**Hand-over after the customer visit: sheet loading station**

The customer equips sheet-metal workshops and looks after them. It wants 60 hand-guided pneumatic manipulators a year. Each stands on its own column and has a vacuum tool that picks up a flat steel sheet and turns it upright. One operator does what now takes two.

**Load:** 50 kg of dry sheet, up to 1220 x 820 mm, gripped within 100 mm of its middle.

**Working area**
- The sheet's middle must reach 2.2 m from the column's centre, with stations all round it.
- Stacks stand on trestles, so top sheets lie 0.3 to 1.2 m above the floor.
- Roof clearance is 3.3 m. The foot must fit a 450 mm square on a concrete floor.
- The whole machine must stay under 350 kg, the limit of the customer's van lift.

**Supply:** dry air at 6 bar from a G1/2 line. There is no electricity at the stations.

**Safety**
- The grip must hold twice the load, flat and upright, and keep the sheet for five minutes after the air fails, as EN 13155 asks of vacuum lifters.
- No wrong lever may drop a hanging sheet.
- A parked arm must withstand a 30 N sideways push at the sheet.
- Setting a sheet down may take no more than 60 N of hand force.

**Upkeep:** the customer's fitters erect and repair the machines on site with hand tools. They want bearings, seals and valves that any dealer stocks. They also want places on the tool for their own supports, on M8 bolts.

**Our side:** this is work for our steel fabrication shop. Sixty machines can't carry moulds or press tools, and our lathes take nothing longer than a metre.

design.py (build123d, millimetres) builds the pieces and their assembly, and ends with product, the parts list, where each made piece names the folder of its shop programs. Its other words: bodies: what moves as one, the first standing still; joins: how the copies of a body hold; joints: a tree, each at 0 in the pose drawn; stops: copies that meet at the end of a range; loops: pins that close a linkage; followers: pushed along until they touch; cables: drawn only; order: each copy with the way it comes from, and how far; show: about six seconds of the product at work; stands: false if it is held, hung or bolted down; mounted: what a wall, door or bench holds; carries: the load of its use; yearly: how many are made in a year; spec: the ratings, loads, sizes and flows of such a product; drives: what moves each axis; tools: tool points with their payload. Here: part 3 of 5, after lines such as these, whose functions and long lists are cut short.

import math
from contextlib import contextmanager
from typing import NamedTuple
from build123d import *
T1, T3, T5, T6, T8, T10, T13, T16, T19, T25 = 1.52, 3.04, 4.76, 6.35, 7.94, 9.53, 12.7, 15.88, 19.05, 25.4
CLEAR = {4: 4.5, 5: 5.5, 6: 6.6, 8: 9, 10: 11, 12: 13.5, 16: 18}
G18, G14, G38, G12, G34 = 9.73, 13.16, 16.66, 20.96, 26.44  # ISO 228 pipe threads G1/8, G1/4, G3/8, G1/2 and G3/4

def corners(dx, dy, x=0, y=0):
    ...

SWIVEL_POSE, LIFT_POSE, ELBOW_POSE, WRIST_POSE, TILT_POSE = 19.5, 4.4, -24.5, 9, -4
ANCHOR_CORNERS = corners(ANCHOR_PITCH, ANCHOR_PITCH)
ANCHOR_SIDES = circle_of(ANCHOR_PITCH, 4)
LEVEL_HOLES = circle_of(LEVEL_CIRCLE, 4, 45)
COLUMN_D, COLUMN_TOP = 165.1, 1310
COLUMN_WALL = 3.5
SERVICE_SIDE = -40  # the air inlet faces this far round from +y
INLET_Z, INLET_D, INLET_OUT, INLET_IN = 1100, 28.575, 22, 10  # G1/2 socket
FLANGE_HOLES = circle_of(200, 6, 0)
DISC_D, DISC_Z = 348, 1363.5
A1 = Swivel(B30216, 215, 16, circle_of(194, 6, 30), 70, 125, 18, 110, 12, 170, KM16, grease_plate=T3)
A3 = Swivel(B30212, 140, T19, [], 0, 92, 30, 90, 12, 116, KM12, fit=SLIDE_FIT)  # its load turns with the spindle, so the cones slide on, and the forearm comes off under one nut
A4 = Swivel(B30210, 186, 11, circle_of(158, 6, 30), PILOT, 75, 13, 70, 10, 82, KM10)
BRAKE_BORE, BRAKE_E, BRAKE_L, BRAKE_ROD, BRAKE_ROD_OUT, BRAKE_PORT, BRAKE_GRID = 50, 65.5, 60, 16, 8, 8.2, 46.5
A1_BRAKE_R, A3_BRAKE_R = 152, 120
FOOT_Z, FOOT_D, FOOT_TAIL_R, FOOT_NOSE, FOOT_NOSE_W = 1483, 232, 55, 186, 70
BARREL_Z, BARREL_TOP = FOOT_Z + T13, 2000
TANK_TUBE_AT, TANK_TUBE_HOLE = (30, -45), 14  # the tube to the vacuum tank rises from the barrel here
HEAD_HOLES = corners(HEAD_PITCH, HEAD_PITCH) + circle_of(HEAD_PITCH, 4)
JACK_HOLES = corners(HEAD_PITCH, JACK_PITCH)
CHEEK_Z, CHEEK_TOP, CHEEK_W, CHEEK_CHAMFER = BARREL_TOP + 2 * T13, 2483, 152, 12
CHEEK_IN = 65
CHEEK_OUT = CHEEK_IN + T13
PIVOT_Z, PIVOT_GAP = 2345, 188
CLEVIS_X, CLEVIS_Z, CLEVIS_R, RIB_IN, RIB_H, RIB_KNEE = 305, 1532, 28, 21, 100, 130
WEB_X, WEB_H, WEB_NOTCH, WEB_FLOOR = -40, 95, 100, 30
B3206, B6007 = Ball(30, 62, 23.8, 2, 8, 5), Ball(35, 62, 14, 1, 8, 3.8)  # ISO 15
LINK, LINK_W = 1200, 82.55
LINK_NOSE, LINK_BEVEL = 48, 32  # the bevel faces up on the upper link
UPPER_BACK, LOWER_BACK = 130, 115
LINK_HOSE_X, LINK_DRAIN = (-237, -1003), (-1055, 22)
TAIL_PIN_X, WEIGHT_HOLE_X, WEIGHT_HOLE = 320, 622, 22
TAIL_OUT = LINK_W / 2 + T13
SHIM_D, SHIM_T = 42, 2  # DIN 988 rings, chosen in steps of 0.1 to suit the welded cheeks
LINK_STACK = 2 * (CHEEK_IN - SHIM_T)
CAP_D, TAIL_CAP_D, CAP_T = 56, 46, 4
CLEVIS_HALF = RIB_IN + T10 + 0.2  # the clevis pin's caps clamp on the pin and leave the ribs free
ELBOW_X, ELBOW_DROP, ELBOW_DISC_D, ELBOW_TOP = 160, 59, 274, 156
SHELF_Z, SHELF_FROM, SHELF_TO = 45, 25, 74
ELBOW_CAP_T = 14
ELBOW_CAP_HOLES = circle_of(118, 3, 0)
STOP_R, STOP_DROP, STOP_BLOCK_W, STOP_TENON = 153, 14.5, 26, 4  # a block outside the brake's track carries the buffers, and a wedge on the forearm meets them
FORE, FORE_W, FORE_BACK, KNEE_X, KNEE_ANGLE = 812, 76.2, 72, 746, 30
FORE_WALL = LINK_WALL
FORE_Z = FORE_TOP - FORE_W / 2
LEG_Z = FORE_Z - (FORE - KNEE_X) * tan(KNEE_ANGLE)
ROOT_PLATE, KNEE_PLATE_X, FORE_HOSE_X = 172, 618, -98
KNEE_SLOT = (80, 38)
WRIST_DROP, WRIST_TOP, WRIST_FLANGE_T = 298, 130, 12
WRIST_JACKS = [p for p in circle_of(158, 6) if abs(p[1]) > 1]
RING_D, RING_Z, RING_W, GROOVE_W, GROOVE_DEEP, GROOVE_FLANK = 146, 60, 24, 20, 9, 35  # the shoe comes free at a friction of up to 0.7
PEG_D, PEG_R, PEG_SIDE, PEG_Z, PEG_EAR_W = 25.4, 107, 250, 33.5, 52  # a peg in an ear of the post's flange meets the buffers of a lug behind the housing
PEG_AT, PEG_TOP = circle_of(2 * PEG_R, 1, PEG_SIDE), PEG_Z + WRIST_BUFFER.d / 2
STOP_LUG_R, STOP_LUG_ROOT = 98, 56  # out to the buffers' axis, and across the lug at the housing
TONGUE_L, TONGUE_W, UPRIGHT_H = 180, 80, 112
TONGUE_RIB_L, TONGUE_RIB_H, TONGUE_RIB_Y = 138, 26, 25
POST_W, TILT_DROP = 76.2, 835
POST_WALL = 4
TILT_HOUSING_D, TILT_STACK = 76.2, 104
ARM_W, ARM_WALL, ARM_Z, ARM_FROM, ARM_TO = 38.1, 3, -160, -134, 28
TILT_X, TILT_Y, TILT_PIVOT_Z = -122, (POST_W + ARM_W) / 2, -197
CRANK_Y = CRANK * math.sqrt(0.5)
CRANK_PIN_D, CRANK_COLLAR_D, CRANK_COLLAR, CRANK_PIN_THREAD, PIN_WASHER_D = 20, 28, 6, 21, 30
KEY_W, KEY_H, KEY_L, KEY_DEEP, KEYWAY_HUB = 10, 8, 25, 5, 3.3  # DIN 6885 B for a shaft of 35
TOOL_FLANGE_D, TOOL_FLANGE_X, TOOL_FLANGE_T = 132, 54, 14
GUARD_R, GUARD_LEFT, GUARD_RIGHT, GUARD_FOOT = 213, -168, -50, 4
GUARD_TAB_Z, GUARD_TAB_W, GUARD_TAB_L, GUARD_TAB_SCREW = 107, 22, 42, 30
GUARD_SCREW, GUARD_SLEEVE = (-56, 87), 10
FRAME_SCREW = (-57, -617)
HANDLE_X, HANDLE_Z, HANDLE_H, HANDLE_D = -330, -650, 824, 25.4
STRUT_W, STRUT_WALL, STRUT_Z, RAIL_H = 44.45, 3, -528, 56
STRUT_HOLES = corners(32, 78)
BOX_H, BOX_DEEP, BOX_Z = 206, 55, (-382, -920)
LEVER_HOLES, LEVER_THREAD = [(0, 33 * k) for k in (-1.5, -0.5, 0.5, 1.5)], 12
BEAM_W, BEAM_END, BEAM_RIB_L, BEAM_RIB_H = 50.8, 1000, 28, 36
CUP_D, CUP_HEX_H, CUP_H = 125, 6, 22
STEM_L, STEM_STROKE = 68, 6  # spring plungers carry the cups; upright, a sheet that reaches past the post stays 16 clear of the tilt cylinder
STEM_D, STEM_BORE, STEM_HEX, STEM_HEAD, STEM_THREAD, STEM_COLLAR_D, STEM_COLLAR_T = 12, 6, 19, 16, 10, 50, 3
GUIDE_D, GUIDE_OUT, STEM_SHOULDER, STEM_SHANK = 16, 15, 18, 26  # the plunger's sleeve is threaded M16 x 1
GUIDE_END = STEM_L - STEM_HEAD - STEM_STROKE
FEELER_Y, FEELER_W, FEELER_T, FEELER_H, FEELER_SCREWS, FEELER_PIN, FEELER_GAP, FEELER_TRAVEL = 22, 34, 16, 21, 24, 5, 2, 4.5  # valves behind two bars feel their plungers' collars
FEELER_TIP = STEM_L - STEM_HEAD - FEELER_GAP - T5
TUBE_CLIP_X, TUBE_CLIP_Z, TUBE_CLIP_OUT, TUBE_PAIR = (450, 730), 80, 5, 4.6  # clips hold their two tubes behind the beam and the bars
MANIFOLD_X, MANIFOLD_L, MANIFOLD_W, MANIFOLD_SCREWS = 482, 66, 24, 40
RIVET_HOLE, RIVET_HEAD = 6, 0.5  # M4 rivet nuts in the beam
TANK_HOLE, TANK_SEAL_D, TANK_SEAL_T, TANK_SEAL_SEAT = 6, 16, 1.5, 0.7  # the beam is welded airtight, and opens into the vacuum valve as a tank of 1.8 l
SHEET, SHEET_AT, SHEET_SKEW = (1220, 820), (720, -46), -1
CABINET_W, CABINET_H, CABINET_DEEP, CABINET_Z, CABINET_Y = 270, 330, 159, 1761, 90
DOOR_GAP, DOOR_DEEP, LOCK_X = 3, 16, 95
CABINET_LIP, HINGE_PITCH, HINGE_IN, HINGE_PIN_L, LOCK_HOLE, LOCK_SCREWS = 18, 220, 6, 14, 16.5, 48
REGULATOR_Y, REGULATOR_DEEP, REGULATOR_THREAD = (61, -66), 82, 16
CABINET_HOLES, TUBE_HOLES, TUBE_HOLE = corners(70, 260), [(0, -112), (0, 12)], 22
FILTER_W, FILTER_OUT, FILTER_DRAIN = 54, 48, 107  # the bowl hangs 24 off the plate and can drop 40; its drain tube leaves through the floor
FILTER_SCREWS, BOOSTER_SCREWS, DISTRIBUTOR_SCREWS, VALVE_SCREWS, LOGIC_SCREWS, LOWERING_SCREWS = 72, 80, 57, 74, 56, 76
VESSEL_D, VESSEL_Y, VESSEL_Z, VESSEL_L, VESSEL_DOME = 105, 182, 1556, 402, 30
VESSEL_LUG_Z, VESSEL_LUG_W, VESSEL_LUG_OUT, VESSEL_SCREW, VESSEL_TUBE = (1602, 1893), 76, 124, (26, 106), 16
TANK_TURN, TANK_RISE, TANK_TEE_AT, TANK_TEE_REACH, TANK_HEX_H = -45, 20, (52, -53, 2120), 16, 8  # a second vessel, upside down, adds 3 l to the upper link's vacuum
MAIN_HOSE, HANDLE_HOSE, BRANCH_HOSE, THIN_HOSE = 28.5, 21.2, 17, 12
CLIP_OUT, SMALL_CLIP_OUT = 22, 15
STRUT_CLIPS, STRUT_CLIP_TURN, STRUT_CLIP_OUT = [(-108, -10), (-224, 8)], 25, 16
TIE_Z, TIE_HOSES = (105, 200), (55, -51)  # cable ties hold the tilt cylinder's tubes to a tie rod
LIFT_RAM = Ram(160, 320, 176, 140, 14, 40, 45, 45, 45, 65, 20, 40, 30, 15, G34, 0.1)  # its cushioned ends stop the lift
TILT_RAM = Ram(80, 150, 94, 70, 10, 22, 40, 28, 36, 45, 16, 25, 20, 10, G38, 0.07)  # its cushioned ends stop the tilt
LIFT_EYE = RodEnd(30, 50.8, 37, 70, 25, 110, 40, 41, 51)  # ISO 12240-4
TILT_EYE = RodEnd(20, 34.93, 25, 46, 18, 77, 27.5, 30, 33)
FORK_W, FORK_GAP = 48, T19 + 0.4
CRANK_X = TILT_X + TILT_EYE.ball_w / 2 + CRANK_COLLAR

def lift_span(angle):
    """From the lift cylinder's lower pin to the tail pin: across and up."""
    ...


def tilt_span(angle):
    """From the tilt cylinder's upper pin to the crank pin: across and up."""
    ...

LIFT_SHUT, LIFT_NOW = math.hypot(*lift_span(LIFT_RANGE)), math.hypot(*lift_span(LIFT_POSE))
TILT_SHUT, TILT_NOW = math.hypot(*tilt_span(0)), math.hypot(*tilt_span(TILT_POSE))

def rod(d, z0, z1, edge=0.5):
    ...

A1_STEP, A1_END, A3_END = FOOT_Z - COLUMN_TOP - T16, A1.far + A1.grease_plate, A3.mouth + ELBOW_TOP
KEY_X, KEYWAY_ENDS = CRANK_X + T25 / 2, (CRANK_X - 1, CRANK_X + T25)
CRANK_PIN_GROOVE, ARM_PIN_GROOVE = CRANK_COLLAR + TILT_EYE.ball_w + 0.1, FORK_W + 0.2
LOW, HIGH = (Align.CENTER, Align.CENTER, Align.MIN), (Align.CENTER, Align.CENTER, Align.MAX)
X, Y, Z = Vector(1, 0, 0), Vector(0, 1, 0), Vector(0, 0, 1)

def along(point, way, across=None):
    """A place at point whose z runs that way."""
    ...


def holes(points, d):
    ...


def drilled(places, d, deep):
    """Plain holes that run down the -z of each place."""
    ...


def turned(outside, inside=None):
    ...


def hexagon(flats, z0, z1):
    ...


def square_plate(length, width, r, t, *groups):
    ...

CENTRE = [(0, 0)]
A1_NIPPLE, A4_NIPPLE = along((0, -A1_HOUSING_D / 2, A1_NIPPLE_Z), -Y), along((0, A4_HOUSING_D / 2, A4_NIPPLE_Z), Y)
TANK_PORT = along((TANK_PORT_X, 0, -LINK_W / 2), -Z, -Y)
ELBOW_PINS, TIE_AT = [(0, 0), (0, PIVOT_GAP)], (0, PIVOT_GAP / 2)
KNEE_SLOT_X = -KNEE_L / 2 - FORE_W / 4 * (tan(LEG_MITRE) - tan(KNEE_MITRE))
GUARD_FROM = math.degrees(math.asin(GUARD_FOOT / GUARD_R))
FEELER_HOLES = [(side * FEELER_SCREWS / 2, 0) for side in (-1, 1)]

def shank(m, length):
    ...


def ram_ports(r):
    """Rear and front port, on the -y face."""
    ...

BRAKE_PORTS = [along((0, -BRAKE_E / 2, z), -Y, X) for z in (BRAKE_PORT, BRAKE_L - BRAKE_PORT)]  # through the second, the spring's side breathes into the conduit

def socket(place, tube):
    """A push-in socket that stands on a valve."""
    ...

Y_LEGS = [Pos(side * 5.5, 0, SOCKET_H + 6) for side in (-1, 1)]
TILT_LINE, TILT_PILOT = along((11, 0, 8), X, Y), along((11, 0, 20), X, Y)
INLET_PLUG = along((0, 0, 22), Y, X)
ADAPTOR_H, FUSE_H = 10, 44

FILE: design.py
def make_vessel_valve():
    """Relief valve and service cock in one tee."""
    with BuildPart() as valve:
        add(turned([*shank(G12, 10), (22, 0), (22, 30), (14, 32), (14, 52)]))
        with Locations(along((0, 0, 18), Y)):
            Cylinder(11, 84)
        socket(along((0, -42, 18), -Y), 10)
        drilled([along((0, 0, -10), -Z)], 8, 30)
        drilled([along((0, -42, 18), -Y)], 8, 42)
    return valve.part


VALVE_H = 20
VALVE_PORTS = {"pilot": 24, "on": 8, "out": -8, "off": -24}  # "out" is joined to "off" at rest, and to "on" when the pilot acts
LOGIC_PORTS = {"a": -16, "out": 0, "b": 16}
GRIP_PORTS = {"set": (0, 24, 4), "grip": (0, 12, 4), "in": (0, 0, 6), "free": (0, -12, 4), "reset": (0, -24, 4)}
EJECTOR_PORTS = {"tool": (0, 22, 6), "tank": (0, 6, 6), "in": (0, -22, 6)}
LOWERING_PORTS, LOWERING_W = {"pilot": (-27, 0, 4), "in": (-10, 0, THIN_HOSE), "out": (10, 0, THIN_HOSE), "gauge": (27, 0, 4)}, 26
MAINS_ROW, RESERVE_ROW = [[(x, 19 * k) for k in range(-2, 3)] for x in (11, -11)]  # the distributor's two galleries
LIMITER_PORT, CHECK_PORT, CHECK_L, LIMITER_L = MAINS_ROW[1], RESERVE_ROW[0], 22, 34
DISTRIBUTOR_PORTS = {"in": (*MAINS_ROW[0], 10), "lift": (*MAINS_ROW[2], 10), "ejector": (*MAINS_ROW[3], 6), "reserve": (*MAINS_ROW[4], 10),
                     "vessel": (*RESERVE_ROW[1], 10), "priority": (*RESERVE_ROW[2], 4), "handle": (*RESERVE_ROW[3], 6), "grip": (*RESERVE_ROW[4], 6)}


def valve_block(ports):
    """ports: x, y and tube of its sockets."""
    with BuildPart() as valve:
        add(square_plate(18, VALVE_SCREWS + 10, 2, VALVE_H, ([(0, side * VALVE_SCREWS / 2) for side in (-1, 1)], CLEAR[4])))
        for x, y, tube in ports:
            socket(Pos(x, y, VALVE_H), tube)
    return valve.part


def make_air_valve(setting_screw=False):
    with BuildPart() as valve:
        add(valve_block([(0, y, 4) for y in VALVE_PORTS.values()]))
        if setting_screw:
            with Locations(along((0, -VALVE_SCREWS / 2 - 5, VALVE_H / 2), -Y)):
                Cylinder(6, 9, align=LOW)
    return valve.part


def make_silenced_valve(ports, side):
    """The grip valve or the ejector, which vents through a silencer in that side."""
    with BuildPart() as valve:
        add(valve_block(ports.values()))
        with Locations(along((side * 9, 0, VALVE_H / 2), side * X)):
            Cylinder(6, 4, align=LOW)
    return valve.part


def make_logic_valve():
    with BuildPart() as valve:
        add(square_plate(LOGIC_SCREWS + 10, 16, 2, VALVE_H, ([(side * LOGIC_SCREWS / 2, 0) for side in (-1, 1)], CLEAR[4])))
        for x in LOGIC_PORTS.values():
            socket(Pos(x, 0, VALVE_H), 4)
    return valve.part


def make_lowering_valve():
    with BuildPart() as valve:
        add(square_plate(LOWERING_SCREWS + 10, LOWERING_W, 2, VALVE_H, ([(side * LOWERING_SCREWS / 2, 0) for side in (-1, 1)], CLEAR[4])))
        for x, y, tube in LOWERING_PORTS.values():
            socket(Pos(x, y, VALVE_H), tube)
    return valve.part


def make_distributor():
    with BuildPart() as block:
        add(square_plate(42, 94, 2, VALVE_H, ([(0, side * DISTRIBUTOR_SCREWS / 2) for side in (-1, 1)], CLEAR[4])))
        drilled([Pos(x, y, VALVE_H) for x, y in (CHECK_PORT, LIMITER_PORT)], G14, 10)
        for x, y, tube in DISTRIBUTOR_PORTS.values():
            socket(Pos(x, y, VALVE_H), tube)
    return block.part


FILTER_PORTS = {"in": (-18, 18, 10), "out": (18, 18, 10), "gauge": (0, 20, 4)}
FILTER_H = FILTER_OUT + FILTER_W / 2


def make_filter_regulator():
    """On its stand-off bracket."""
    with BuildPart() as unit:
        add(square_plate(FILTER_SCREWS + 12, 30, 3, VALVE_H, ([(side * FILTER_SCREWS / 2, 0) for side in (-1, 1)], CLEAR[4])))
        with Locations((0, 0, VALVE_H)):
            Box(FILTER_W, FILTER_W, FILTER_H - VALVE_H, align=LOW)
        with Locations(along((0, FILTER_W / 2, FILTER_OUT), Y)):
            add(turned([(44, 0), (44, 16), (34, 20), (34, 48)]))
        with Locations(along((0, -FILTER_W / 2, FILTER_OUT), -Y)):
            add(turned([(48, 0), (48, 56), (36, 68), (12, 70), (12, FILTER_DRAIN - FILTER_W / 2)]))
        drilled([along((0, -FILTER_DRAIN, FILTER_OUT), -Y)], 6.2, 10)
        with Locations((0, -8, FILTER_H)):
            Cylinder(18, 18, align=LOW)
        for x, y, tube in FILTER_PORTS.values():
            socket(Pos(x, y, FILTER_H), tube)
    return unit.part


BOOSTER_PORTS = {"in": (22, 22, 10), "out": (22, -22, THIN_HOSE), "pilot": (-22, -22, 4)}


def make_booster():
    with BuildPart() as unit:
        add(square_plate(30, BOOSTER_SCREWS + 12, 3, VALVE_H, ([(0, side * BOOSTER_SCREWS / 2) for side in (-1, 1)], CLEAR[4])))
        add(square_plate(66, 66, 6, 38))
        with Locations((0, 0, 38)):
            Cylinder(20, 12, align=LOW)
        for x, y, tube in BOOSTER_PORTS.values():
            socket(Pos(x, y, 38), tube)
    return unit.part


def make_pilot_regulator():
    """Its shoulder lies on z = 0, inside the wall; the setting stem stands outside."""
    with BuildPart() as unit:
        with Locations((0, 0, -40)):
            add(square_plate(35, 35, 4, 40))
        add(turned([(REGULATOR_THREAD, 0), (REGULATOR_THREAD, 10), (10, 10), (10, 16), (14, 16), (14, 26)]))
        for x in (-8, 8):
            socket(along((x, 0, -40), -Z), 4)
    return unit.part


LEVER_W, LEVER_FEED = 20, (-6, 20)
LEVER_OUT, LEVER_VENT = along((-12, 0, 26), -X), along((-12, 0, 14), -X)
SERIES_IN, SERIES_OUT = along((-12, -5, 7), -X), along((-12, 5, 7), -X)


def lever_valve(height, *ports):
    """Its shoulder lies on z = 0, behind the panel; the lever points to -z."""
    with BuildPart() as valve:
        Box(24, LEVER_W, height, align=LOW)
        add(turned([(LEVER_THREAD, -14), (LEVER_THREAD, 0)]))
        with Locations(Pos(0, 0, -13) * Rot(-3, 0, 0)):
            add(turned([(6, -28), (8, -26), (8, -20), (5, -16), (5, 0)]))
        for port in ports:
            socket(port, 4)
    return valve.part


def make_lever_valve():
    """The supply passes through from end to end. On the tilt valve both sockets are outlets."""
    with BuildPart() as valve:
        add(lever_valve(32, LEVER_OUT, LEVER_VENT))
        drilled([along((LEVER_FEED[0], LEVER_W / 2, LEVER_FEED[1]), Y)], 6.2, LEVER_W)
    return valve.part


def make_series_valve():
    return lever_valve(14, SERIES_IN, SERIES_OUT)


def make_port_plug():
    return turned([(6.2, -8), (6.2, 0), (9, 0), (9, 6)])


def make_standoff():
    with BuildPart() as standoff:
        add(hexagon(7, 0, BOX_DEEP))
        add(turned(shank(4, 4)))
        drilled([Pos(0, 0, BOX_DEEP)], 4, 10)
    return standoff.part


def make_grommet(hole, hose, wall, boot=0):
    """The wall lies from z = -wall to 0; the bore grips the hose, and with no hose there is none. A boot runs on along the hose."""
    neck = hose + 0.2 * bool(hose)
    tail = [(hole + 1, 4), (hole, boot - 3), (hole - 3, boot)] if boot else []
    return turned([(hole + 1.5, -wall - 2), (hole + 3.5, -wall), (hole, -wall), (hole, 0), (hole + 7, 0), (hole + 7, 2), (hole + 2, 4), *tail],
                  [(1.12 * hose, -wall - 2), (neck, -wall / 2), (neck, 0), (1.12 * hose, boot or 4)] if hose else None)


def make_edge_trim():
    length, width = KNEE_SLOT
    with BuildPart() as trim:
        for z, height, lip in ((0, 1.5, 6), (-FORE_WALL, FORE_WALL, 0), (-FORE_WALL - 1.5, 1.5, 4)):
            with BuildSketch(Plane.XY.offset(z)):
                SlotOverall(length + lip, width + lip)
                SlotOverall(length - 4, width - 4, mode=Mode.SUBTRACT)
            extrude(amount=height)
    return trim.part


def make_tube_bush():
    """Reaches from the valve plate's face into the barrel."""
    reach = T6 + T1 + CABINET_Y - COLUMN_D / 2 + COLUMN_WALL + 2
    return turned([(TUBE_HOLE - 2, -reach), (TUBE_HOLE, 1 - reach), (TUBE_HOLE, 0), (TUBE_HOLE + 6, 0), (TUBE_HOLE + 6, 2)], [(TUBE_HOLE - 5, -reach), (TUBE_HOLE - 5, 2)])


def make_clip(hose, out):
    """Stands on z = 0 and holds a conduit that runs along y."""
    with BuildPart() as clip:
        with BuildSketch(Plane.XZ):
            RectangleRounded(hose + 14, out + hose / 2 + 2, 3, align=(Align.CENTER, Align.MIN))
            holes([(0, out)], hose + 0.5)
        extrude(amount=8, both=True)
        drilled([Pos(0, 0, out + hose)], 8.5, out + hose - 3)
        drilled([Pos(0, 0, 3)], CLEAR[4], 3)
    return clip.part


def make_conduit_tee(branch):
    with BuildPart() as tee:
        Cylinder(MAIN_HOSE / 2 + 3, 42)
        with Locations(along((0, 0, 0), -X)):
            Cylinder(branch / 2 + 2, 28, align=LOW)
        Cylinder(MAIN_HOSE / 2 + 0.3, 42, mode=Mode.SUBTRACT)
        drilled([along((-28, 0, 0), -X)], branch + 0.6, 28)
    return tee.part


def make_hinge_pin():
    """On the z axis; its neck reaches round the door's rim to the cabinet's wall."""
    wall = T1 - HINGE_IN
    with BuildPart() as half:
        with BuildSketch():
            Circle(4)
            Polygon((0, -1), (14.2, -1), (14.2, 17), (wall + 2, 17), (wall + 2, 32), (wall, 32), (wall, 15), (12.2, 15), (12.2, 1), (0, 1), align=None)
        extrude(amount=-20)
        Cylinder(2, HINGE_PIN_L, align=LOW)
    return half.part


def make_hinge_socket():
    with BuildPart() as half:
        with BuildSketch():
            Circle(4)
            with Locations((-1, T1 - HINGE_IN)):
                Rectangle(18, 2, align=(Align.MIN, Align.MIN))
            Circle(2.05, mode=Mode.SUBTRACT)
        extrude(amount=16)
    return half.part


LOCK_REACH = DOOR_DEEP + DOOR_GAP + T1 + 0.1


def make_lock_housing():
    """Lies on the door's face at z = 0; the barrel points to -z."""
    with BuildPart() as housing:
        with BuildSketch():
            SlotOverall(70, 20, rotation=90)
        extrude(amount=6)
        Cylinder(8, LOCK_REACH - 0.2, align=HIGH)
        Cylinder(5.05, 60, mode=Mode.SUBTRACT)
        drilled([along((0, side * LOCK_SCREWS / 2, 0), -Z) for side in (-1, 1)], 4, 5)
    return housing.part


def make_lock_handle():
    with BuildPart() as handle:
        with Locations((0, 0, 6.1)):
            Box(12, 44, 5, align=LOW)
            Cylinder(5, 6.1 + LOCK_REACH, align=HIGH)
        with Locations((0, 0, -LOCK_REACH)):
            Box(7, 7, 1.8, align=HIGH)
        drilled([along((0, 0, -LOCK_REACH - 1.8), -Z)], 4, 10)
    return handle.part


def make_lock_cam():
    with BuildPart() as cam:
        with BuildSketch():
            with Locations((12, 0)):
                SlotOverall(42, 18)
            Rectangle(7, 7, mode=Mode.SUBTRACT)
        extrude(amount=2)
    return cam.part


VACUUM_PORTS = [along((side * MANIFOLD_L / 2, y, SMALL_CLIP_OUT), side * X) for side, y in ((-1, 7.5), (1, -7.5), (1, 7.5))]
MANIFOLD_FEEDS = [(along((-MANIFOLD_L / 2, y, z), -X), tube) for y, z, tube in ((-8, 17, 6), (-11.5, 8, 4), (-4, 7, 4), (3, 3.8, 4))]  # suction, grip, free, vacuum signal
FEELER_FEED = along((-MANIFOLD_L / 2 + 6, -MANIFOLD_W / 2 - 4, 9), -Y)  # passes the grip signal on
TEE_REACH = 24


def make_vacuum_valve():
    with BuildPart() as valve:
        Box(MANIFOLD_L, MANIFOLD_W + 8, MANIFOLD_W, align=LOW)
        chamfer(valve.edges().filter_by(Axis.X), 3)
        with Locations((0, 0, MANIFOLD_W)):
            Cylinder(12, 6, align=LOW)  # vacuum gauge
        drilled([Pos(side * MANIFOLD_SCREWS / 2, 0, MANIFOLD_W) for side in (-1, 1)], CLEAR[4], MANIFOLD_W)
        drilled([along((0, 0, 0), -Z)], TANK_SEAL_D + 0.6, TANK_SEAL_SEAT)
        drilled([along((0, 0, 0), -Z)], TANK_HOLE, 10)
        for port, tube in [(port, THIN_HOSE) for port in VACUUM_PORTS] + MANIFOLD_FEEDS + [(FEELER_FEED, 4)]:
            with Locations(port):
                Cylinder(tube / 2 + 1.3, 8, align=LOW)
                Cylinder(tube / 2 + 0.1, 16, mode=Mode.SUBTRACT)
    return valve.part


def make_push_in_tee(tube, reach):
    """Runs along z; the branch points to -x."""
    with BuildPart() as tee:
        for grow, mode in ((3.5, Mode.ADD), (0.1, Mode.SUBTRACT)):
            Cylinder(tube / 2 + grow, 2 * reach, mode=mode)
            with Locations(along((0, 0, 0), -X)):
                Cylinder(tube / 2 + grow - 0.05, reach, align=LOW, mode=mode)
    return tee.part


def make_plunger_sleeve():
    """The bar lies under z = 0, and the cup towards +z."""
    return turned(rod(GUIDE_D, -GUIDE_OUT, GUIDE_END), [(STEM_D + 0.06, -GUIDE_OUT), (STEM_D + 0.06, GUIDE_END)])


def make_plunger_rod():
    """Drawn right out, where its spring and a hanging sheet hold it."""
    collar, shoulder = STEM_L - STEM_HEAD, GUIDE_D - 1.2
    with BuildPart() as stem:
        add(turned([(G14 - 1.6, -STEM_SHANK), (G14, 0.8 - STEM_SHANK), (G14, -STEM_SHOULDER), (shoulder, -STEM_SHOULDER), (shoulder, -GUIDE_OUT), (STEM_D, -GUIDE_OUT), (STEM_D, collar),
                    *rod(STEM_COLLAR_D, collar, collar + STEM_COLLAR_T, 0.3)]))
        add(hexagon(STEM_HEX, collar + STEM_COLLAR_T, STEM_L))
        drilled([Pos(0, 0, STEM_L)], STEM_BORE, STEM_SHANK + STEM_L)
        drilled([Pos(0, 0, STEM_L)], G14, STEM_THREAD)
    return stem.part


FEELER_PORTS = [along((side * 6, FEELER_T / 2, 7), Y) for side in (-1, 1)]
FEELER_NOSE = FEELER_TIP - FEELER_TRAVEL - 1


def make_feeler_valve():
    with BuildPart() as valve:
        add(square_plate(FEELER_W, FEELER_T, 2, FEELER_H, (FEELER_HOLES, CLEAR[4])))
        Cylinder(6, FEELER_NOSE, align=LOW)
        drilled([Pos(0, 0, FEELER_NOSE)], FEELER_PIN + 0.06, FEELER_NOSE - FEELER_H)
        drilled([Pos(0, 0, FEELER_H)], FEELER_PIN + 3, FEELER_TRAVEL + 2)
        for port in FEELER_PORTS:
            socket(port, 4)
    return valve.part


def make_feeler_pin():
    return turned([(FEELER_PIN + 2.9, FEELER_H - 2), (FEELER_PIN + 2.9, FEELER_H), (FEELER_PIN, FEELER_H), (FEELER_PIN, FEELER_TIP - 1), (FEELER_PIN - 2, FEELER_TIP)])


def make_tube_clip():
    """Stands on z = 0 and holds two tubes that run along y."""
    with BuildPart() as clip:
        add(square_plate(20, 20, 2, 1.5))
        with BuildSketch(Plane.XZ):
            Rectangle(2 * TUBE_PAIR + 3, TUBE_CLIP_OUT + 3.5, align=(Align.CENTER, Align.MIN))
            with Locations((0, TUBE_CLIP_OUT)):
                SlotCenterToCenter(TUBE_PAIR, 4.4, mode=Mode.SUBTRACT)
        extrude(amount=4, both=True)
    return clip.part


def make_cup_fitting():
    with BuildPart() as fitting:
        add(turned([(12, -CUP_HEX_H - 10), (14.5, -CUP_HEX_H - 5), (12, -CUP_HEX_H - 5), (12, 0), (G14, 0), (G14, 8), (G14 - 1.6, 8.8)]))
        add(hexagon(22, -CUP_HEX_H, 0))
        Cylinder(STEM_BORE / 2, 60, mode=Mode.SUBTRACT)
    return fitting.part


def make_cup():
    """Drawn as it grips."""
    top, low = -CUP_HEX_H, -CUP_HEX_H - CUP_H
    return turned([(CUP_D, low), (CUP_D, low + 2), (0.74 * CUP_D, low + 11), (44, top - 6), (36, top)],
                  [(CUP_D - 14, low), (0.66 * CUP_D, low + 4), (12, low + 5), (12, top - 10), (14.5, top - 5), (12, top - 5), (12, top)])


def make_steel_sheet():
    return square_plate(*SHEET, 0, T3)


# Frames: floor, turret, upper and lower link, elbow head, forearm, post, tool
FLOOR = Location()
TURRET = Rot(0, 0, SWIVEL_POSE)
UPPER = TURRET * Pos(0, 0, PIVOT_Z) * Rot(0, LIFT_POSE, 0)
LOWER = TURRET * Pos(0, 0, PIVOT_Z - PIVOT_GAP) * Rot(0, LIFT_POSE, 0)
ELBOW = LOWER * Pos(-LINK, 0, 0) * Rot(0, -LIFT_POSE, 0)
DISC = ELBOW * Pos(-ELBOW_X, 0, -ELBOW_DROP)
FOREARM = DISC * Rot(0, 0, ELBOW_POSE)
WRIST = FOREARM * Pos(-FORE, 0, -WRIST_DROP)
POST = WRIST * Rot(0, 0, WRIST_POSE)
TILT = POST * Pos(0, 0, -TILT_DROP)
TOOL = TILT * Rot(TILT_POSE, 0, 0)

STANDING, FLIPPED = Rot(90, 0, 0), Rot(180, 0, 0)  # a standing plate has its y up and its thickness towards -y
A1_FIXED, A1_TURNING = Pos(0, 0, FOOT_Z) * FLIPPED, TURRET * Pos(0, 0, FOOT_Z) * FLIPPED
A3_FIXED, A3_TURNING = DISC * Pos(0, 0, -A3.mouth), FOREARM * Pos(0, 0, -A3.mouth)
LIFT_CYLINDER = TURRET * Pos(CLEVIS_X, 0, CLEVIS_Z) * Rot(0, math.degrees(math.atan2(*lift_span(LIFT_POSE))), 0)
TILT_CYLINDER = POST * along((TILT_X, TILT_Y, TILT_PIVOT_Z), (0, *tilt_span(TILT_POSE)), -X)
SHAFT = TOOL * along((0, 0, 0), X, Y)
CABINET = TURRET * along((0, -CABINET_Y, CABINET_Z), -Y, X)
VALVES = CABINET * Pos(0, 0, T1 + T6)
LOCK = CABINET * Pos(LOCK_X, 0, CABINET_DEEP + DOOR_GAP + DOOR_DEEP)
HINGES = [CABINET * along((HINGE_IN - CABINET_W / 2, side * HINGE_PITCH / 2, CABINET_DEEP + DOOR_GAP + DOOR_DEEP - HINGE_IN), Y, X) for side in (-1, 1)]
VESSEL = TURRET * Pos(0, VESSEL_Y, VESSEL_Z)
TANK_SIDE = TURRET * Rot(0, 0, TANK_TURN) * Pos(0, 0, TANK_RISE)
TANK = TANK_SIDE * Pos(0, VESSEL_Y, sum(VESSEL_LUG_Z) + 2 * T6 + 4 - VESSEL_Z) * Rot(0, 180, 0)
TANK_FITTING, TANK_TEE = TANK * Pos(0, 0, -12) * FLIPPED, TURRET * Pos(*TANK_TEE_AT) * Rot(0, 0, 180)
PANELS = [POST * along((HANDLE_X - T3 / 2, 0, z), X, Y) for z in BOX_Z]
MANIFOLD = TOOL * along((MANIFOLD_X, -BEAM_W / 2 - RIVET_HEAD, 0), -Y, X)
BRAKES = {"swivel": TURRET * along((-A1_BRAKE_R, 0, FOOT_Z), -Z, -X), "elbow": FOREARM * along((A3_BRAKE_R, 0, FORE_Z - FORE_W / 2), Z, -X), "wrist": POST * along((-TONGUE_L, 0, RING_Z), X, -Z)}

# Where every copy stands, the body that carries it, its joins, and the order of assembly
PLACES, BODIES, JOINS, GROUPS, STEPS = {}, {"base": []}, [], [], [[]]


def point(place, at=(0, 0, 0)):
    return [round(v, 3) for v in (place * Pos(at)).position]


def direction(place, way=Z):
    return [round(v, 6) for v in (place * Pos(way)).position - place.position]


def fit(name, body, place):
    PLACES.setdefault(name, []).append(place)
    copy = f"{name}-{len(PLACES[name])}"
    BODIES.setdefault(body, []).append(copy)
    return copy


def step(copies, place, way, travel):
    STEPS[-1].append({"put": copies, "from": direction(place, way), "travel": travel} if STEPS[-1] else {"put": copies})


def put(name, body, *places, way=Z, travel=60, singly=False, **joins):
    """A copy at each place, brought in from its own way; weld=[...], press=[...] and so on name what it is joined to."""
    copies = []
    for place in places:
        copies.append(fit(name, body, place))
        if len(copies) > 1 and len(places) > 2 and not singly and STEPS[-1][-1].get("from") == direction(place, way):
            STEPS[-1][-1]["put"].append(copies[-1])
        else:
            step(copies[-1:], place, way, travel)
        JOINS.extend([copies[-1], other, kind] for kind, others in joins.items() for other in others)
    return copies


def unit(place, *parts, way=Z, travel=60):
    """The parts of one bought unit: (name, body) or (name, body, place)."""
    copies = [fit(name, body, own[0] if own else place) for name, body, *own in parts]
    step(copies, place, way, travel)
    return copies

@contextmanager
def bench(name, frame=FLOOR, way=Z, travel=100):
    """What is built aside, and then brought in as one."""
    STEPS.append([])
    yield
    GROUPS.append({"group": name, "steps": STEPS.pop()})
    step([f"@{name}"], frame, way, travel)


def by_path(frame, *moves):
    """The last step takes these straight moves, from its place outward."""
    STEPS[-1][-1] = {"put": STEPS[-1][-1]["put"], "path": [direction(frame, move) for move in moves]}


def screws(size, body, frame, points, z=0):
    return put(f"Screw {size}", body, *[frame * Pos(x, y, z) for x, y in points], travel=int(size.split("x")[1]) + 0.5, singly=True)


def nuts(size, body, frame, points, z):
    return put(f"Nut {size}", body, *[frame * Pos(x, y, z) for x, y in points], travel=16, singly=True)


def plug_in(name, body, place, valve):
    """Pushed into the socket that stands at place; gives the places of a Y's two sockets."""
    put(name, body, place, travel=15, press=[valve])
    return [place * leg for leg in Y_LEGS]


def taper_bearing(s, place, housing, fixed, turning):
    size = f"302{s.bearing.bore // 5}"
    cup, cone = unit(place, (f"Cup {size}", fixed), (f"Cone {size}", turning))
    JOINS.append([cup, housing, "press"])
    return cone


def near_bearing(s, frame, housing, fixed, turning):
    cone = taper_bearing(s, frame * Pos(0, 0, s.near + s.bearing.width) * FLIPPED, housing, fixed, turning)
    put(f"Lip seal {s.seal_d}", fixed, frame * Pos(0, 0, s.mouth + 1), way=-Z, press=[housing])
    return cone


def far_bearing(s, frame, housing, fixed, spindle_frame, spindle, turning):
    cone = taper_bearing(s, frame * Pos(0, 0, s.far - s.bearing.width), housing, fixed, turning)
    if s.fit > 0:
        JOINS.append([cone, spindle, "press"])
    if s.grease_plate:
        put("Grease plate", turning, spindle_frame * Pos(0, 0, s.far))
    put(f"Tab washer {s.bearing.bore}", turning, spindle_frame * Pos(0, 0, s.far + s.grease_plate))
    put(f"Slotted nut M{s.bearing.bore}", turning, spindle_frame * Pos(0, 0, s.far + s.grease_plate + s.nut.washer_t))


def ball_bearing(size, place, outer, inner, travel=30):
    return unit(place, (f"Outer ring {size}", outer), (f"Inner ring {size}", inner), travel=travel)


def buffers(name, body, place):
    """One on each side of a lug whose middle is at place."""
    return [unit(place * turn * Pos(0, 0, T13 / 2), (name, body), (f"{name} stud", body), travel=10)[0] for turn in (FLIPPED, FLOOR)]


def link_pivots(frame, body, tube, plates=()):
    bosses = [frame * along((x, 0, 0), Y) for x in (0, -LINK)]
    for k, (place, held_by) in enumerate(zip(bosses, ("turret", "elbow head"))):
        boss, = put("Link boss", body, place, travel=140, weld=[*tube, *plates[: 2 - 2 * k]])
        for turn in (FLOOR, FLIPPED):
            JOINS.append([ball_bearing("3206", place * turn * Pos(0, 0, LINK_STACK / 2 - B3206.width), body, held_by)[0], boss, "press"])
            if turn is FLOOR:
                put("Bearing spacer", held_by, place * Pos(0, 0, B3206.width - LINK_STACK / 2), way=-Z, travel=120)


def capped_pin(pin, cap, body, place, half):
    put(pin, body, place, way=-Z, travel=2 * half + 20)
    ends = [place * turn * Pos(0, 0, half) for turn in (FLOOR, FLIPPED)]
    put(cap, body, *ends, travel=20)
    put("Countersunk screw M8x20", body, *[end * Pos(0, 0, CAP_T) for end in ends], travel=40)


def both_sides(name, body, place, z, travel):
    put(name, body, *[place * turn * Pos(0, 0, z) for turn in (FLOOR, FLIPPED)], way=X, travel=travel)


def link_pin(body, frame):
    place = frame * along((0, 0, 0), Y, X)
    both_sides("Shim", body, place, LINK_STACK / 2, 110)
    capped_pin("Link pin", "Pin cap", body, place, CHEEK_OUT)


def cylinder(name, r, eye, frame, now, shut, ball_body, ball, turn=0):
    barrel, piston, end = f"{name.lower()} barrel", f"{name.lower()} rod", frame * Pos(0, 0, now) * Rot(0, 0, turn)
    unit(frame, (f"{name} cylinder caps", barrel), (f"{name} cylinder barrel", barrel), (f"{name} piston rod", piston, frame * Pos(0, 0, now - shut)))
    put(f"{name} rod nut", piston, end * Pos(0, 0, -eye.length - r.nut))
    unit(end, (f"{name} rod end", piston), (f"{name} rod end ball", ball_body, ball))


def brake(name, body, plate, screw, way):
    frame, moving = BRAKES[name], f"{name} brake"
    tip = frame * Pos(0, 0, BRAKE_L + BRAKE_ROD_OUT)
    with bench(moving, frame, way):
        unit(frame, ("Brake cylinder", body), ("Brake piston rod", moving))
        if name == "wrist":
            put("Brake shoe", moving, tip)
        elif name == "elbow":
            unit(tip, ("Short pad core", moving), ("Short brake pad", moving))
        else:
            unit(tip, ("Pad core", moving), ("Brake pad", moving))
        put("Brake elbow", body, *[frame * port for port in BRAKE_PORTS])
    screws(screw, body, frame * FLIPPED, corners(BRAKE_GRID, BRAKE_GRID), plate)


# 1. Base and column
with bench("column"):
    base_plate = put("Base plate", "base", FLOOR)
    SERVICE = Rot(0, 0, SERVICE_SIDE)
    column = put("Column", "base", SERVICE * Pos(0, 0, T16), weld=base_plate)
    put("Gusset", "base", *[Rot(0, 0, 45 + 90 * k) * Pos(COLUMN_D / 2, T10 / 2, T16) * STANDING for k in range(4)], way=X, travel=120, weld=base_plate + column)
    INLET = SERVICE * along((0, COLUMN_D / 2, INLET_Z), Y, X)
    put("Inlet socket", "base", INLET, weld=column)
    put("Column flange", "base", Pos(0, 0, COLUMN_TOP) * FLIPPED, way=-Z, weld=column)
    INLET_FITTING = INLET * Pos(0, 0, -INLET_IN) * FLIPPED
    put("Push-in fitting", "base", INLET_FITTING, travel=15)
put("Thin nut M12", "base", *[Pos(x, y, T16) for x, y in LEVEL_HOLES], singly=True)
screws("M12x25", "base", FLOOR, LEVEL_HOLES, 25)
anchors = put("Anchor bolt", "base", *[Pos(x, y, T16) for x, y in ANCHOR_CORNERS + ANCHOR_SIDES[1::2]], singly=True)
INLET_VALVE = INLET * Pos(0, 0, INLET_OUT) * Rot(0, 0, 180)
unit(INLET_VALVE, ("Inlet valve", "base"), ("Inlet lever", "inlet lever", INLET_VALVE * INLET_PLUG))

# 2. Column swivel; the tube from the inlet has the slack to be plugged into the union while the swivel hangs over the column
with bench("column swivel", travel=200):
    housing, = put("Swivel housing", "base", A1_FIXED)
    put("Swivel disc", "base", Pos(0, 0, DISC_Z), way=-Z, travel=130, weld=[housing])
    put("Column flange", "base", Pos(0, 0, COLUMN_TOP), way=-Z, travel=90, weld=[housing])
    put("Grease nipple", "base", A1_FIXED * A1_NIPPLE, travel=10)
    cone = near_bearing(A1, A1_FIXED, housing, "base", "turret")
    with bench("swivel spindle", A1_TURNING, -Z, 260):
        put("Swivel flange", "turret", A1_TURNING, way=-Z, travel=40, weld=put("Swivel spindle", "turret", A1_TURNING, press=[cone]))
    far_bearing(A1, A1_FIXED, housing, "base", A1_TURNING, "Swivel spindle-1", "turret")
    UNION = A1_TURNING * Pos(0, 0, A1.end)
    unit(UNION, ("Rotary union rotor", "turret"), ("Rotary union body", "base"))
screws("M12x45", "base", Pos(0, 0, COLUMN_TOP - T16) * FLIPPED, FLANGE_HOLES)
nuts("M12", "base", FLOOR, FLANGE_HOLES, COLUMN_TOP + T16)

# 3. Turret
with bench("turret"):
    barrel = put("Barrel", "turret", TURRET * Pos(0, 0, BARREL_Z))
    put("Bulkhead", "turret", TURRET * Pos(0, 0, BARREL_Z + RIB_H - T5), way=-Z, travel=110, weld=barrel)
    foot = put("Foot plate", "turret", TURRET * Pos(0, 0, FOOT_Z), way=-Z, weld=barrel)
    put("Cylinder rib", "turret", *[TURRET * Pos(0, y, BARREL_Z) * STANDING for y in (-RIB_IN, RIB_IN + T10)], way=Y, weld=foot + barrel)
    put("Cabinet bracket", "turret", TURRET * along((0, -CABINET_Y, CABINET_Z), Y, -X), way=-Z, weld=barrel)
    put("Vessel lug", "turret", *[TURRET * Pos(0, 0, z) for z in VESSEL_LUG_Z], way=Y, weld=barrel)
    put("Vessel lug", "turret", *[TANK_SIDE * Pos(0, 0, z) for z in VESSEL_LUG_Z], way=Y, weld=barrel)
    put("Top plate", "turret", TURRET * Pos(0, 0, BARREL_TOP), weld=barrel)
screws("M10x30", "turret", TURRET, A1.holes, BARREL_Z)
brake("swivel", "turret", T13, "M8x25", X)
with bench("cheeks"):
    HEAD_FACE = TURRET * Pos(0, 0, BARREL_TOP + T13)
    cheek_base = put("Cheek base", "turret", HEAD_FACE)
    cheeks = put("Turret cheek", "turret", *[TURRET * Pos(0, y, CHEEK_Z) * STANDING for y in (-CHEEK_IN, CHEEK_OUT)], way=Y, weld=cheek_base)
    put("Cheek web", "turret", TURRET * along((WEB_X, 0, CHEEK_Z), X, Y), way=-Z, weld=cheek_base + cheeks)
    put("Bridge", "turret", TURRET * Pos(0, 0, CHEEK_TOP - T10), weld=cheeks)
put("Thin nut M10", "turret", *[HEAD_FACE * Pos(x, y, T13) for x, y in JACK_HOLES], singly=True)
screws("M10x20", "turret", HEAD_FACE, JACK_HOLES, 20)
screws("M12x25", "turret", HEAD_FACE, HEAD_HOLES, T13)
put("Tank grommet", "turret", HEAD_FACE * Pos(*TANK_TUBE_AT, T13), travel=20)

# 4. Parallelogram
with bench("lower link", LOWER, -X, 300):
    tube = put("Lower link", "lower link", LOWER)
    put("Link end", "lower link", LOWER * along((LOWER_BACK, 0, 0), X, Y), weld=tube)
    put("Link nose", "lower link", LOWER * Pos(-LINK - LINK_NOSE, 0, 0) * Rot(0, -LINK_BEVEL, 0) * along((0, 0, 0), -X, Y), weld=tube)
    link_pivots(LOWER, "lower link", tube)
    put("Link grommet", "lower link", *[LOWER * along((x, 0, -LINK_W / 2), -Z) for x in LINK_HOSE_X])
    screws("M6x10", "lower link", LOWER * along((*LINK_DRAIN, -LINK_W / 2), -Z), CENTRE)
link_pin("turret", LOWER)
with bench("upper link", UPPER, -X, 800):
    tube = put("Upper link", "upper link", UPPER)
    put("Link end", "upper link", UPPER * along((UPPER_BACK, 0, 0), X, Y), weld=tube)
    put("Link nose", "upper link", UPPER * Pos(-LINK - LINK_NOSE, 0, 0) * Rot(0, LINK_BEVEL, 0) * along((0, 0, 0), -X, Y), weld=tube)
    plates = [*put("Tail plate", "upper link", UPPER * Pos(0, -LINK_W / 2, 0) * STANDING, weld=tube), *put("Tail plate", "upper link", UPPER * Pos(0, TAIL_OUT, 0) * STANDING, way=-Z, weld=tube)]
    link_pivots(UPPER, "upper link", tube, plates)
    put("Tank elbow", "upper link", UPPER * TANK_PORT, travel=20)
link_pin("turret", UPPER)

# 5. Lift cylinder
TAIL = UPPER * along((TAIL_PIN_X, 0, 0), Y, X)
LIFT_PORTS = [LIFT_CYLINDER * port for port in ram_ports(LIFT_RAM)]
with bench("lift cylinder", UPPER, X, 500):
    cylinder("Lift", LIFT_RAM, LIFT_EYE, LIFT_CYLINDER, LIFT_NOW, LIFT_SHUT, "upper link", TAIL)
    unit(LIFT_PORTS[0], ("Breather nipple", "lift barrel"), ("Breather", "lift barrel"))
    BLOCKING = LIFT_PORTS[1] * Pos(0, 0, ADAPTOR_H + FUSE_H)
    put("Port adaptor", "lift barrel", LIFT_PORTS[1])
    put("Air fuse", "lift barrel", LIFT_PORTS[1] * Pos(0, 0, ADAPTOR_H))
    put("Blocking valve", "lift barrel", BLOCKING)
capped_pin("Clevis pin", "Tail cap", "turret", TURRET * along((CLEVIS_X, 0, CLEVIS_Z), Y, X), CLEVIS_HALF)
both_sides("Tail spacer", "upper link", TAIL, LIFT_EYE.ball_w / 2, 400)
both_sides("Shim", "upper link", TAIL, LINK_W / 2 - SHIM_T, 400)
capped_pin("Tail pin", "Tail cap", "upper link", TAIL, TAIL_OUT)

# 6. Elbow head
with bench("elbow head", ELBOW, -X, 200):
    with bench("elbow hub"):  # its seats are ground before the cheeks go on
        disc = put("Elbow disc", "elbow head", DISC)
        elbow_housing, = put("Elbow housing", "elbow head", A3_FIXED, weld=disc)
        shelf = put("Shelf", "elbow head", ELBOW * Pos(-ELBOW_X, 0, SHELF_Z) * Rot(0, 0, 180), way=X, weld=[elbow_housing])
        put("Stop block", "elbow head", DISC * Pos(STOP_R, T13 / 2, -STOP_DROP) * STANDING, way=-Y, weld=disc)
    cheeks = put("Elbow cheek", "elbow head", *[ELBOW * Pos(0, y, 0) * STANDING for y in (-CHEEK_IN, CHEEK_OUT)], way=Y, travel=200, weld=disc + shelf)
    put("Tie bar", "elbow head", ELBOW * along((TIE_AT[0], 0, TIE_AT[1]), Y), travel=180, weld=cheeks)
    elbow_buffers = buffers("Buffer", "elbow head", DISC * Pos(STOP_R, 0, -STOP_DROP) * STANDING)
    near_bearing(A3, A3_FIXED, elbow_housing, "elbow head", "forearm")
link_pin("elbow head", ELBOW)
link_pin("elbow head", ELBOW * Pos(0, 0, PIVOT_GAP))

# 7. Forearm
with bench("forearm", FOREARM, -Z, 200):
    tube = put("Forearm tube", "forearm", FOREARM * Pos(0, 0, FORE_Z))
    KNEE = FOREARM * Pos(-KNEE_X, 0, FORE_Z) * Rot(0, -KNEE_ANGLE, 0)
    knee = put("Knee tube", "forearm", KNEE, way=-X, weld=tube)
    leg = put("Leg tube", "forearm", FOREARM * Pos(-FORE, 0, LEG_Z) * Rot(0, -90, 0), way=-X, weld=knee)
    WRIST_FACE = WRIST * Pos(0, 0, WRIST_TOP)
    plate = put("Wrist flange", "forearm", WRIST_FACE * Pos(0, 0, T13) * FLIPPED, weld=leg)
    put("Knee plate", "forearm", FOREARM * Pos(0, -FORE_W / 2, 0) * STANDING, weld=tube + leg + plate)
    put("Knee plate", "forearm", FOREARM * Pos(0, FORE_W / 2 + T3, 0) * STANDING, way=-Z, weld=tube + leg + plate)
    put("Forearm end", "forearm", FOREARM * along((FORE_BACK, 0, FORE_Z), X, Y), weld=tube)
    plates = put("Root plate", "forearm", *[FOREARM * along(((FORE_BACK + T3 - ROOT_PLATE) / 2, side * FORE_W / 2, FORE_Z), side * Y, X) for side in (-1, 1)], weld=tube)
    with bench("elbow spindle", FOREARM):
        put("Elbow spindle", "forearm", A3_TURNING, weld=put("Forearm pad", "forearm", A3_TURNING, weld=tube + plates))
    put("Stop wedge", "forearm", A3_TURNING, weld=tube)
    put("Brake angle", "forearm", FOREARM * Pos(0, 0, FORE_Z - FORE_W / 2) * FLIPPED, weld=tube)
    put("Link grommet", "forearm", FOREARM * along((FORE_HOSE_X, 0, FORE_Z - FORE_W / 2), -Z))
    put("Edge trim", "forearm", KNEE * Pos(KNEE_SLOT_X, 0, FORE_W / 2), travel=20)
    brake("elbow", "forearm", T6, "M8x20", Z)
far_bearing(A3, A3_FIXED, elbow_housing, "elbow head", A3_TURNING, "Elbow spindle-1", "forearm")
put("Elbow cap", "elbow head", A3_FIXED * Pos(0, 0, A3_END))
screws("M4x20", "elbow head", A3_FIXED, ELBOW_CAP_HOLES, A3_END + ELBOW_CAP_T)
put("Grease nipple", "elbow head", A3_FIXED * Pos(0, 0, A3_END + ELBOW_CAP_T), travel=10)

# 8. Wrist swivel
with bench("wrist swivel", WRIST, -Z):
    housing, = put("Wrist housing", "forearm", WRIST)
    STOP_LUG = WRIST * Rot(0, 0, PEG_SIDE - 180) * Pos(0, 0, PEG_Z)
    put("Stop lug", "forearm", STOP_LUG * Pos(0, 0, -T19 / 2), way=X, weld=[housing])
    wrist_buffers = buffers("Wrist buffer", "forearm", STOP_LUG * Pos(STOP_LUG_R, 0) * STANDING)
    put("Grease nipple", "forearm", WRIST * A4_NIPPLE, travel=10)
    cone = near_bearing(A4, WRIST, housing, "forearm", "post")
    with bench("wrist spindle", POST, -Z, 150):
        put("Wrist spindle flange", "post", POST, way=-Z, travel=40, weld=put("Wrist spindle", "post", POST, press=[cone]))
    far_bearing(A4, WRIST, housing, "forearm", POST, "Wrist spindle-1", "post")
screws("M10x35", "forearm", WRIST_FACE * FLIPPED, A4.holes, WRIST_FLANGE_T)
nuts("M10", "forearm", WRIST_FACE, A4.holes, T13)
put("Thin nut M8", "forearm", *[WRIST_FACE * Pos(x, y, T13) for x, y in WRIST_JACKS], travel=16, singly=True)
screws("M8x20", "forearm", WRIST_FACE, WRIST_JACKS, 20)

# 9. Post
with bench("post", POST, -Z):
    post = put("Post", "post", POST * Rot(0, -90, 0))
    put("Backing plate", "post", POST * along((POST_WALL - POST_W / 2, 0, STRUT_Z), X, Y), way=-Y, travel=380, weld=post)
    plate = put("Post flange", "post", POST * Pos(0, 0, -T13), weld=post)
    put("Stop peg", "post", POST * Pos(*PEG_AT[0], PEG_TOP) * Rot(0, 0, PEG_SIDE), weld=plate)
    put("Tongue rib", "post", *[POST * Pos(-POST_W / 2, side * TONGUE_RIB_Y + T6 / 2, -T13) * STANDING for side in (-1, 1)], way=-Y, weld=post + plate)
    put("Brake upright", "post", POST * along((-TONGUE_L - T10, 0, UPRIGHT_H / 2), X, Y), way=Y, weld=plate)
    tilt_housing, = put("Tilt housing", "post", TILT * along((0, 0, 0), X, Y), way=-Y, weld=post)
    arm = put("Cylinder arm", "post", POST * Pos(0, TILT_Y, ARM_Z), way=Y, weld=post)
    put("Arm end", "post", POST * along((ARM_FROM, TILT_Y, ARM_Z), -X, Y), POST * along((ARM_TO, TILT_Y, ARM_Z), X, Y), weld=arm)
    put("Cylinder lug", "post", POST * along((TILT_X - T19 / 2, TILT_Y, TILT_PIVOT_Z), X, Y), way=-Y, weld=arm)
    put("Arm gusset", "post", POST * Pos(0, POST_W / 2 + T8, ARM_Z - ARM_W / 2) * STANDING, way=-Z, weld=post + arm)
    put("Guard frame", "post", POST * Pos(0, T3 / 2, 0) * STANDING, way=-X, weld=post)
screws("M10x35", "post", POST * FLIPPED, A4.holes, T13)
put("Button screw M4x6", "post", POST * along((FRAME_SCREW[0], -T3 / 2, FRAME_SCREW[1]), -Y), travel=12)
nuts("M10", "post", POST, A4.holes, A4.flange_t)
brake("wrist", "post", T10, "M8x20", Y)

# 10. Tilt unit
with bench("tilt shaft", SHAFT, travel=180):
    shaft = put("Tilt shaft", "tool", SHAFT)
    put("Tilt flange", "tool", SHAFT * Pos(0, 0, TOOL_FLANGE_X), travel=40, weld=shaft)
    first = unit(SHAFT * Pos(0, 0, TILT_STACK / 2 - B6007.width), ("Outer ring 6007", "post"), ("Inner ring 6007", "tool"), way=-Z, travel=170)
    put("Tilt spacer", "tool", SHAFT * Pos(0, 0, B6007.width - TILT_STACK / 2), way=-Z, travel=160)
second = ball_bearing("6007", SHAFT * FLIPPED * Pos(0, 0, TILT_STACK / 2 - B6007.width), "post", "tool", travel=80)
JOINS.extend([inner, *shaft, "press"] for _, inner in (first, second))
put("Crank spacer", "tool", SHAFT * Pos(0, 0, CRANK_X + T25), way=-Z)
put("Key", "tool", SHAFT * along((B6007.bore / 2 - KEY_DEEP, 0, KEY_X), X, Z), travel=20)
CRANK_PIN_AT = SHAFT * Pos(CRANK_Y, CRANK_Y, CRANK_X) * FLIPPED
with bench("crank", SHAFT, -Z, 40):
    put("Crank", "tool", SHAFT * Pos(0, 0, CRANK_X))
    put("Crank pin", "tool", CRANK_PIN_AT)
    put("Pin washer", "tool", CRANK_PIN_AT * FLIPPED * Pos(0, 0, T25))
    put("Button screw M10x25", "tool", CRANK_PIN_AT * FLIPPED * Pos(0, 0, T25 + T6), travel=26)
put("Shaft washer", "tool", SHAFT * Pos(0, 0, CRANK_X) * FLIPPED, travel=20)
screws("M12x30", "tool", SHAFT * Pos(0, 0, CRANK_X) * FLIPPED, CENTRE, T10)
TILT_PORTS = [TILT_CYLINDER * port * Rot(0, 0, -90) for port in ram_ports(TILT_RAM)]
CRANK_BALL = CRANK_PIN_AT * Pos(0, 0, CRANK_COLLAR + TILT_EYE.ball_w / 2)
with bench("tilt cylinder", POST, -X, 80):
    cylinder("Tilt", TILT_RAM, TILT_EYE, TILT_CYLINDER, TILT_NOW, TILT_SHUT, "tool", CRANK_BALL, 90)
    TILT_FORKS = [plug_in("Push-in Y", "tilt barrel", port * TILT_LINE, elbow) for port, elbow in zip(TILT_PORTS, put("Tilt elbow", "tilt barrel", *TILT_PORTS))]
    for z in TIE_Z:
        put("Cable tie", "tilt barrel", TILT_CYLINDER * Pos(0, 0, z), tie=["Tilt cylinder caps-1"])
        STEPS[-1][-1] = {"put": STEPS[-1][-1]["put"], "in_place": "tied"}
STEPS[-1][-1]["turn"] = {"at": point(CRANK_BALL), "axis": direction(POST, X), "angle": -8}
put("Circlip 20", "tool", CRANK_PIN_AT * Pos(0, 0, CRANK_PIN_GROOVE + 0.05), travel=15)
ARM_PIN_AT = POST * along((TILT_X - FORK_W / 2, TILT_Y, TILT_PIVOT_Z), X, Y)
put("Arm pin", "post", ARM_PIN_AT, way=-Z, travel=70)
put("Circlip 16", "post", ARM_PIN_AT * Pos(0, 0, ARM_PIN_GROOVE + 0.05), travel=15)
with bench("guard", POST, -Y, 340):
    band = put("Guard band", "post", TILT * Pos(GUARD_LEFT, 0, 0) * Rot(-GUARD_FROM, 0, 0) * along((0, -GUARD_R - T1, 0), Y, Z))
    put("Guard left", "post", TILT * along((GUARD_LEFT, 0, 0), X, Y), way=-Z, weld=band)
    put("Guard right", "post", TILT * along((GUARD_RIGHT, 0, 0), X, Y), weld=band)
put("Button screw M4x6", "post", TILT * along((GUARD_RIGHT + GUARD_TAB_SCREW, -POST_W / 2 - T1, GUARD_TAB_Z), -Y))
GUARD_BOLT = TILT * along((GUARD_LEFT, *GUARD_SCREW), -X, Y)
put("Guard sleeve", "post", GUARD_BOLT, way=-X)
screws("M5x25", "post", GUARD_BOLT, CENTRE, GUARD_SLEEVE + T3)
nuts("M5", "post", GUARD_BOLT * FLIPPED, CENTRE, T3)

# 11. Handle and controls
STRUT_FOOT, HANDLE = POST * along((-POST_W / 2, 0, STRUT_Z), -X, Y), POST * along((HANDLE_X, 0, HANDLE_Z), X, Y)
with bench("handle", POST, -Y, 200):
    plate = put("Strut flange", "post", STRUT_FOOT)
    strut = put("Strut", "post", POST * Pos(HANDLE_X + T10 / 2, 0, STRUT_Z), way=-X, weld=plate)
    rail = put("Handle rail", "post", POST * along((HANDLE_X - T10 / 2, 0, STRUT_Z), X, Y), way=-Z, weld=strut)
    upper_bow = put("Handle bow", "post", HANDLE, way=-Z, weld=rail)
    lower_bow = put("Handle bow", "post", HANDLE * Rot(0, 0, 180), way=Y, weld=upper_bow)
    for panel, bow in zip(PANELS, (upper_bow, lower_bow)):
        put("Control panel", "post", panel, way=-Z, weld=bow)
    HANDLE_CLIPS = [POST * Pos(x, y, STRUT_Z + STRUT_W / 2) * Rot(0, 0, 90 - STRUT_CLIP_TURN) for x, y in STRUT_CLIPS]
    put("Strut clip", "post", *HANDLE_CLIPS, travel=20)
    put("Button screw M4x8", "post", *[clip * Pos(0, 0, 3) for clip in HANDLE_CLIPS], travel=40)
for y, z in STRUT_HOLES:
    screws("M8x25", "post", STRUT_FOOT, [(y, z)], T10)
    by_path(STRUT_FOOT, 28 * Z, 8 * y * X)
# From the bottom up. Upper box: second release, tilt, grip, first release. Lower box: the brakes of wrist, elbow and swivel, and grip.
LEVERS = [("Series valve", "Tilt valve", "Lever valve", "Lever valve"), ("Brake valve", "Brake valve", "Brake valve", "Lever valve")]
LEVER_PLACES = [[panel * Pos(x, y, T3) for x, y in LEVER_HOLES] for panel in PANELS]
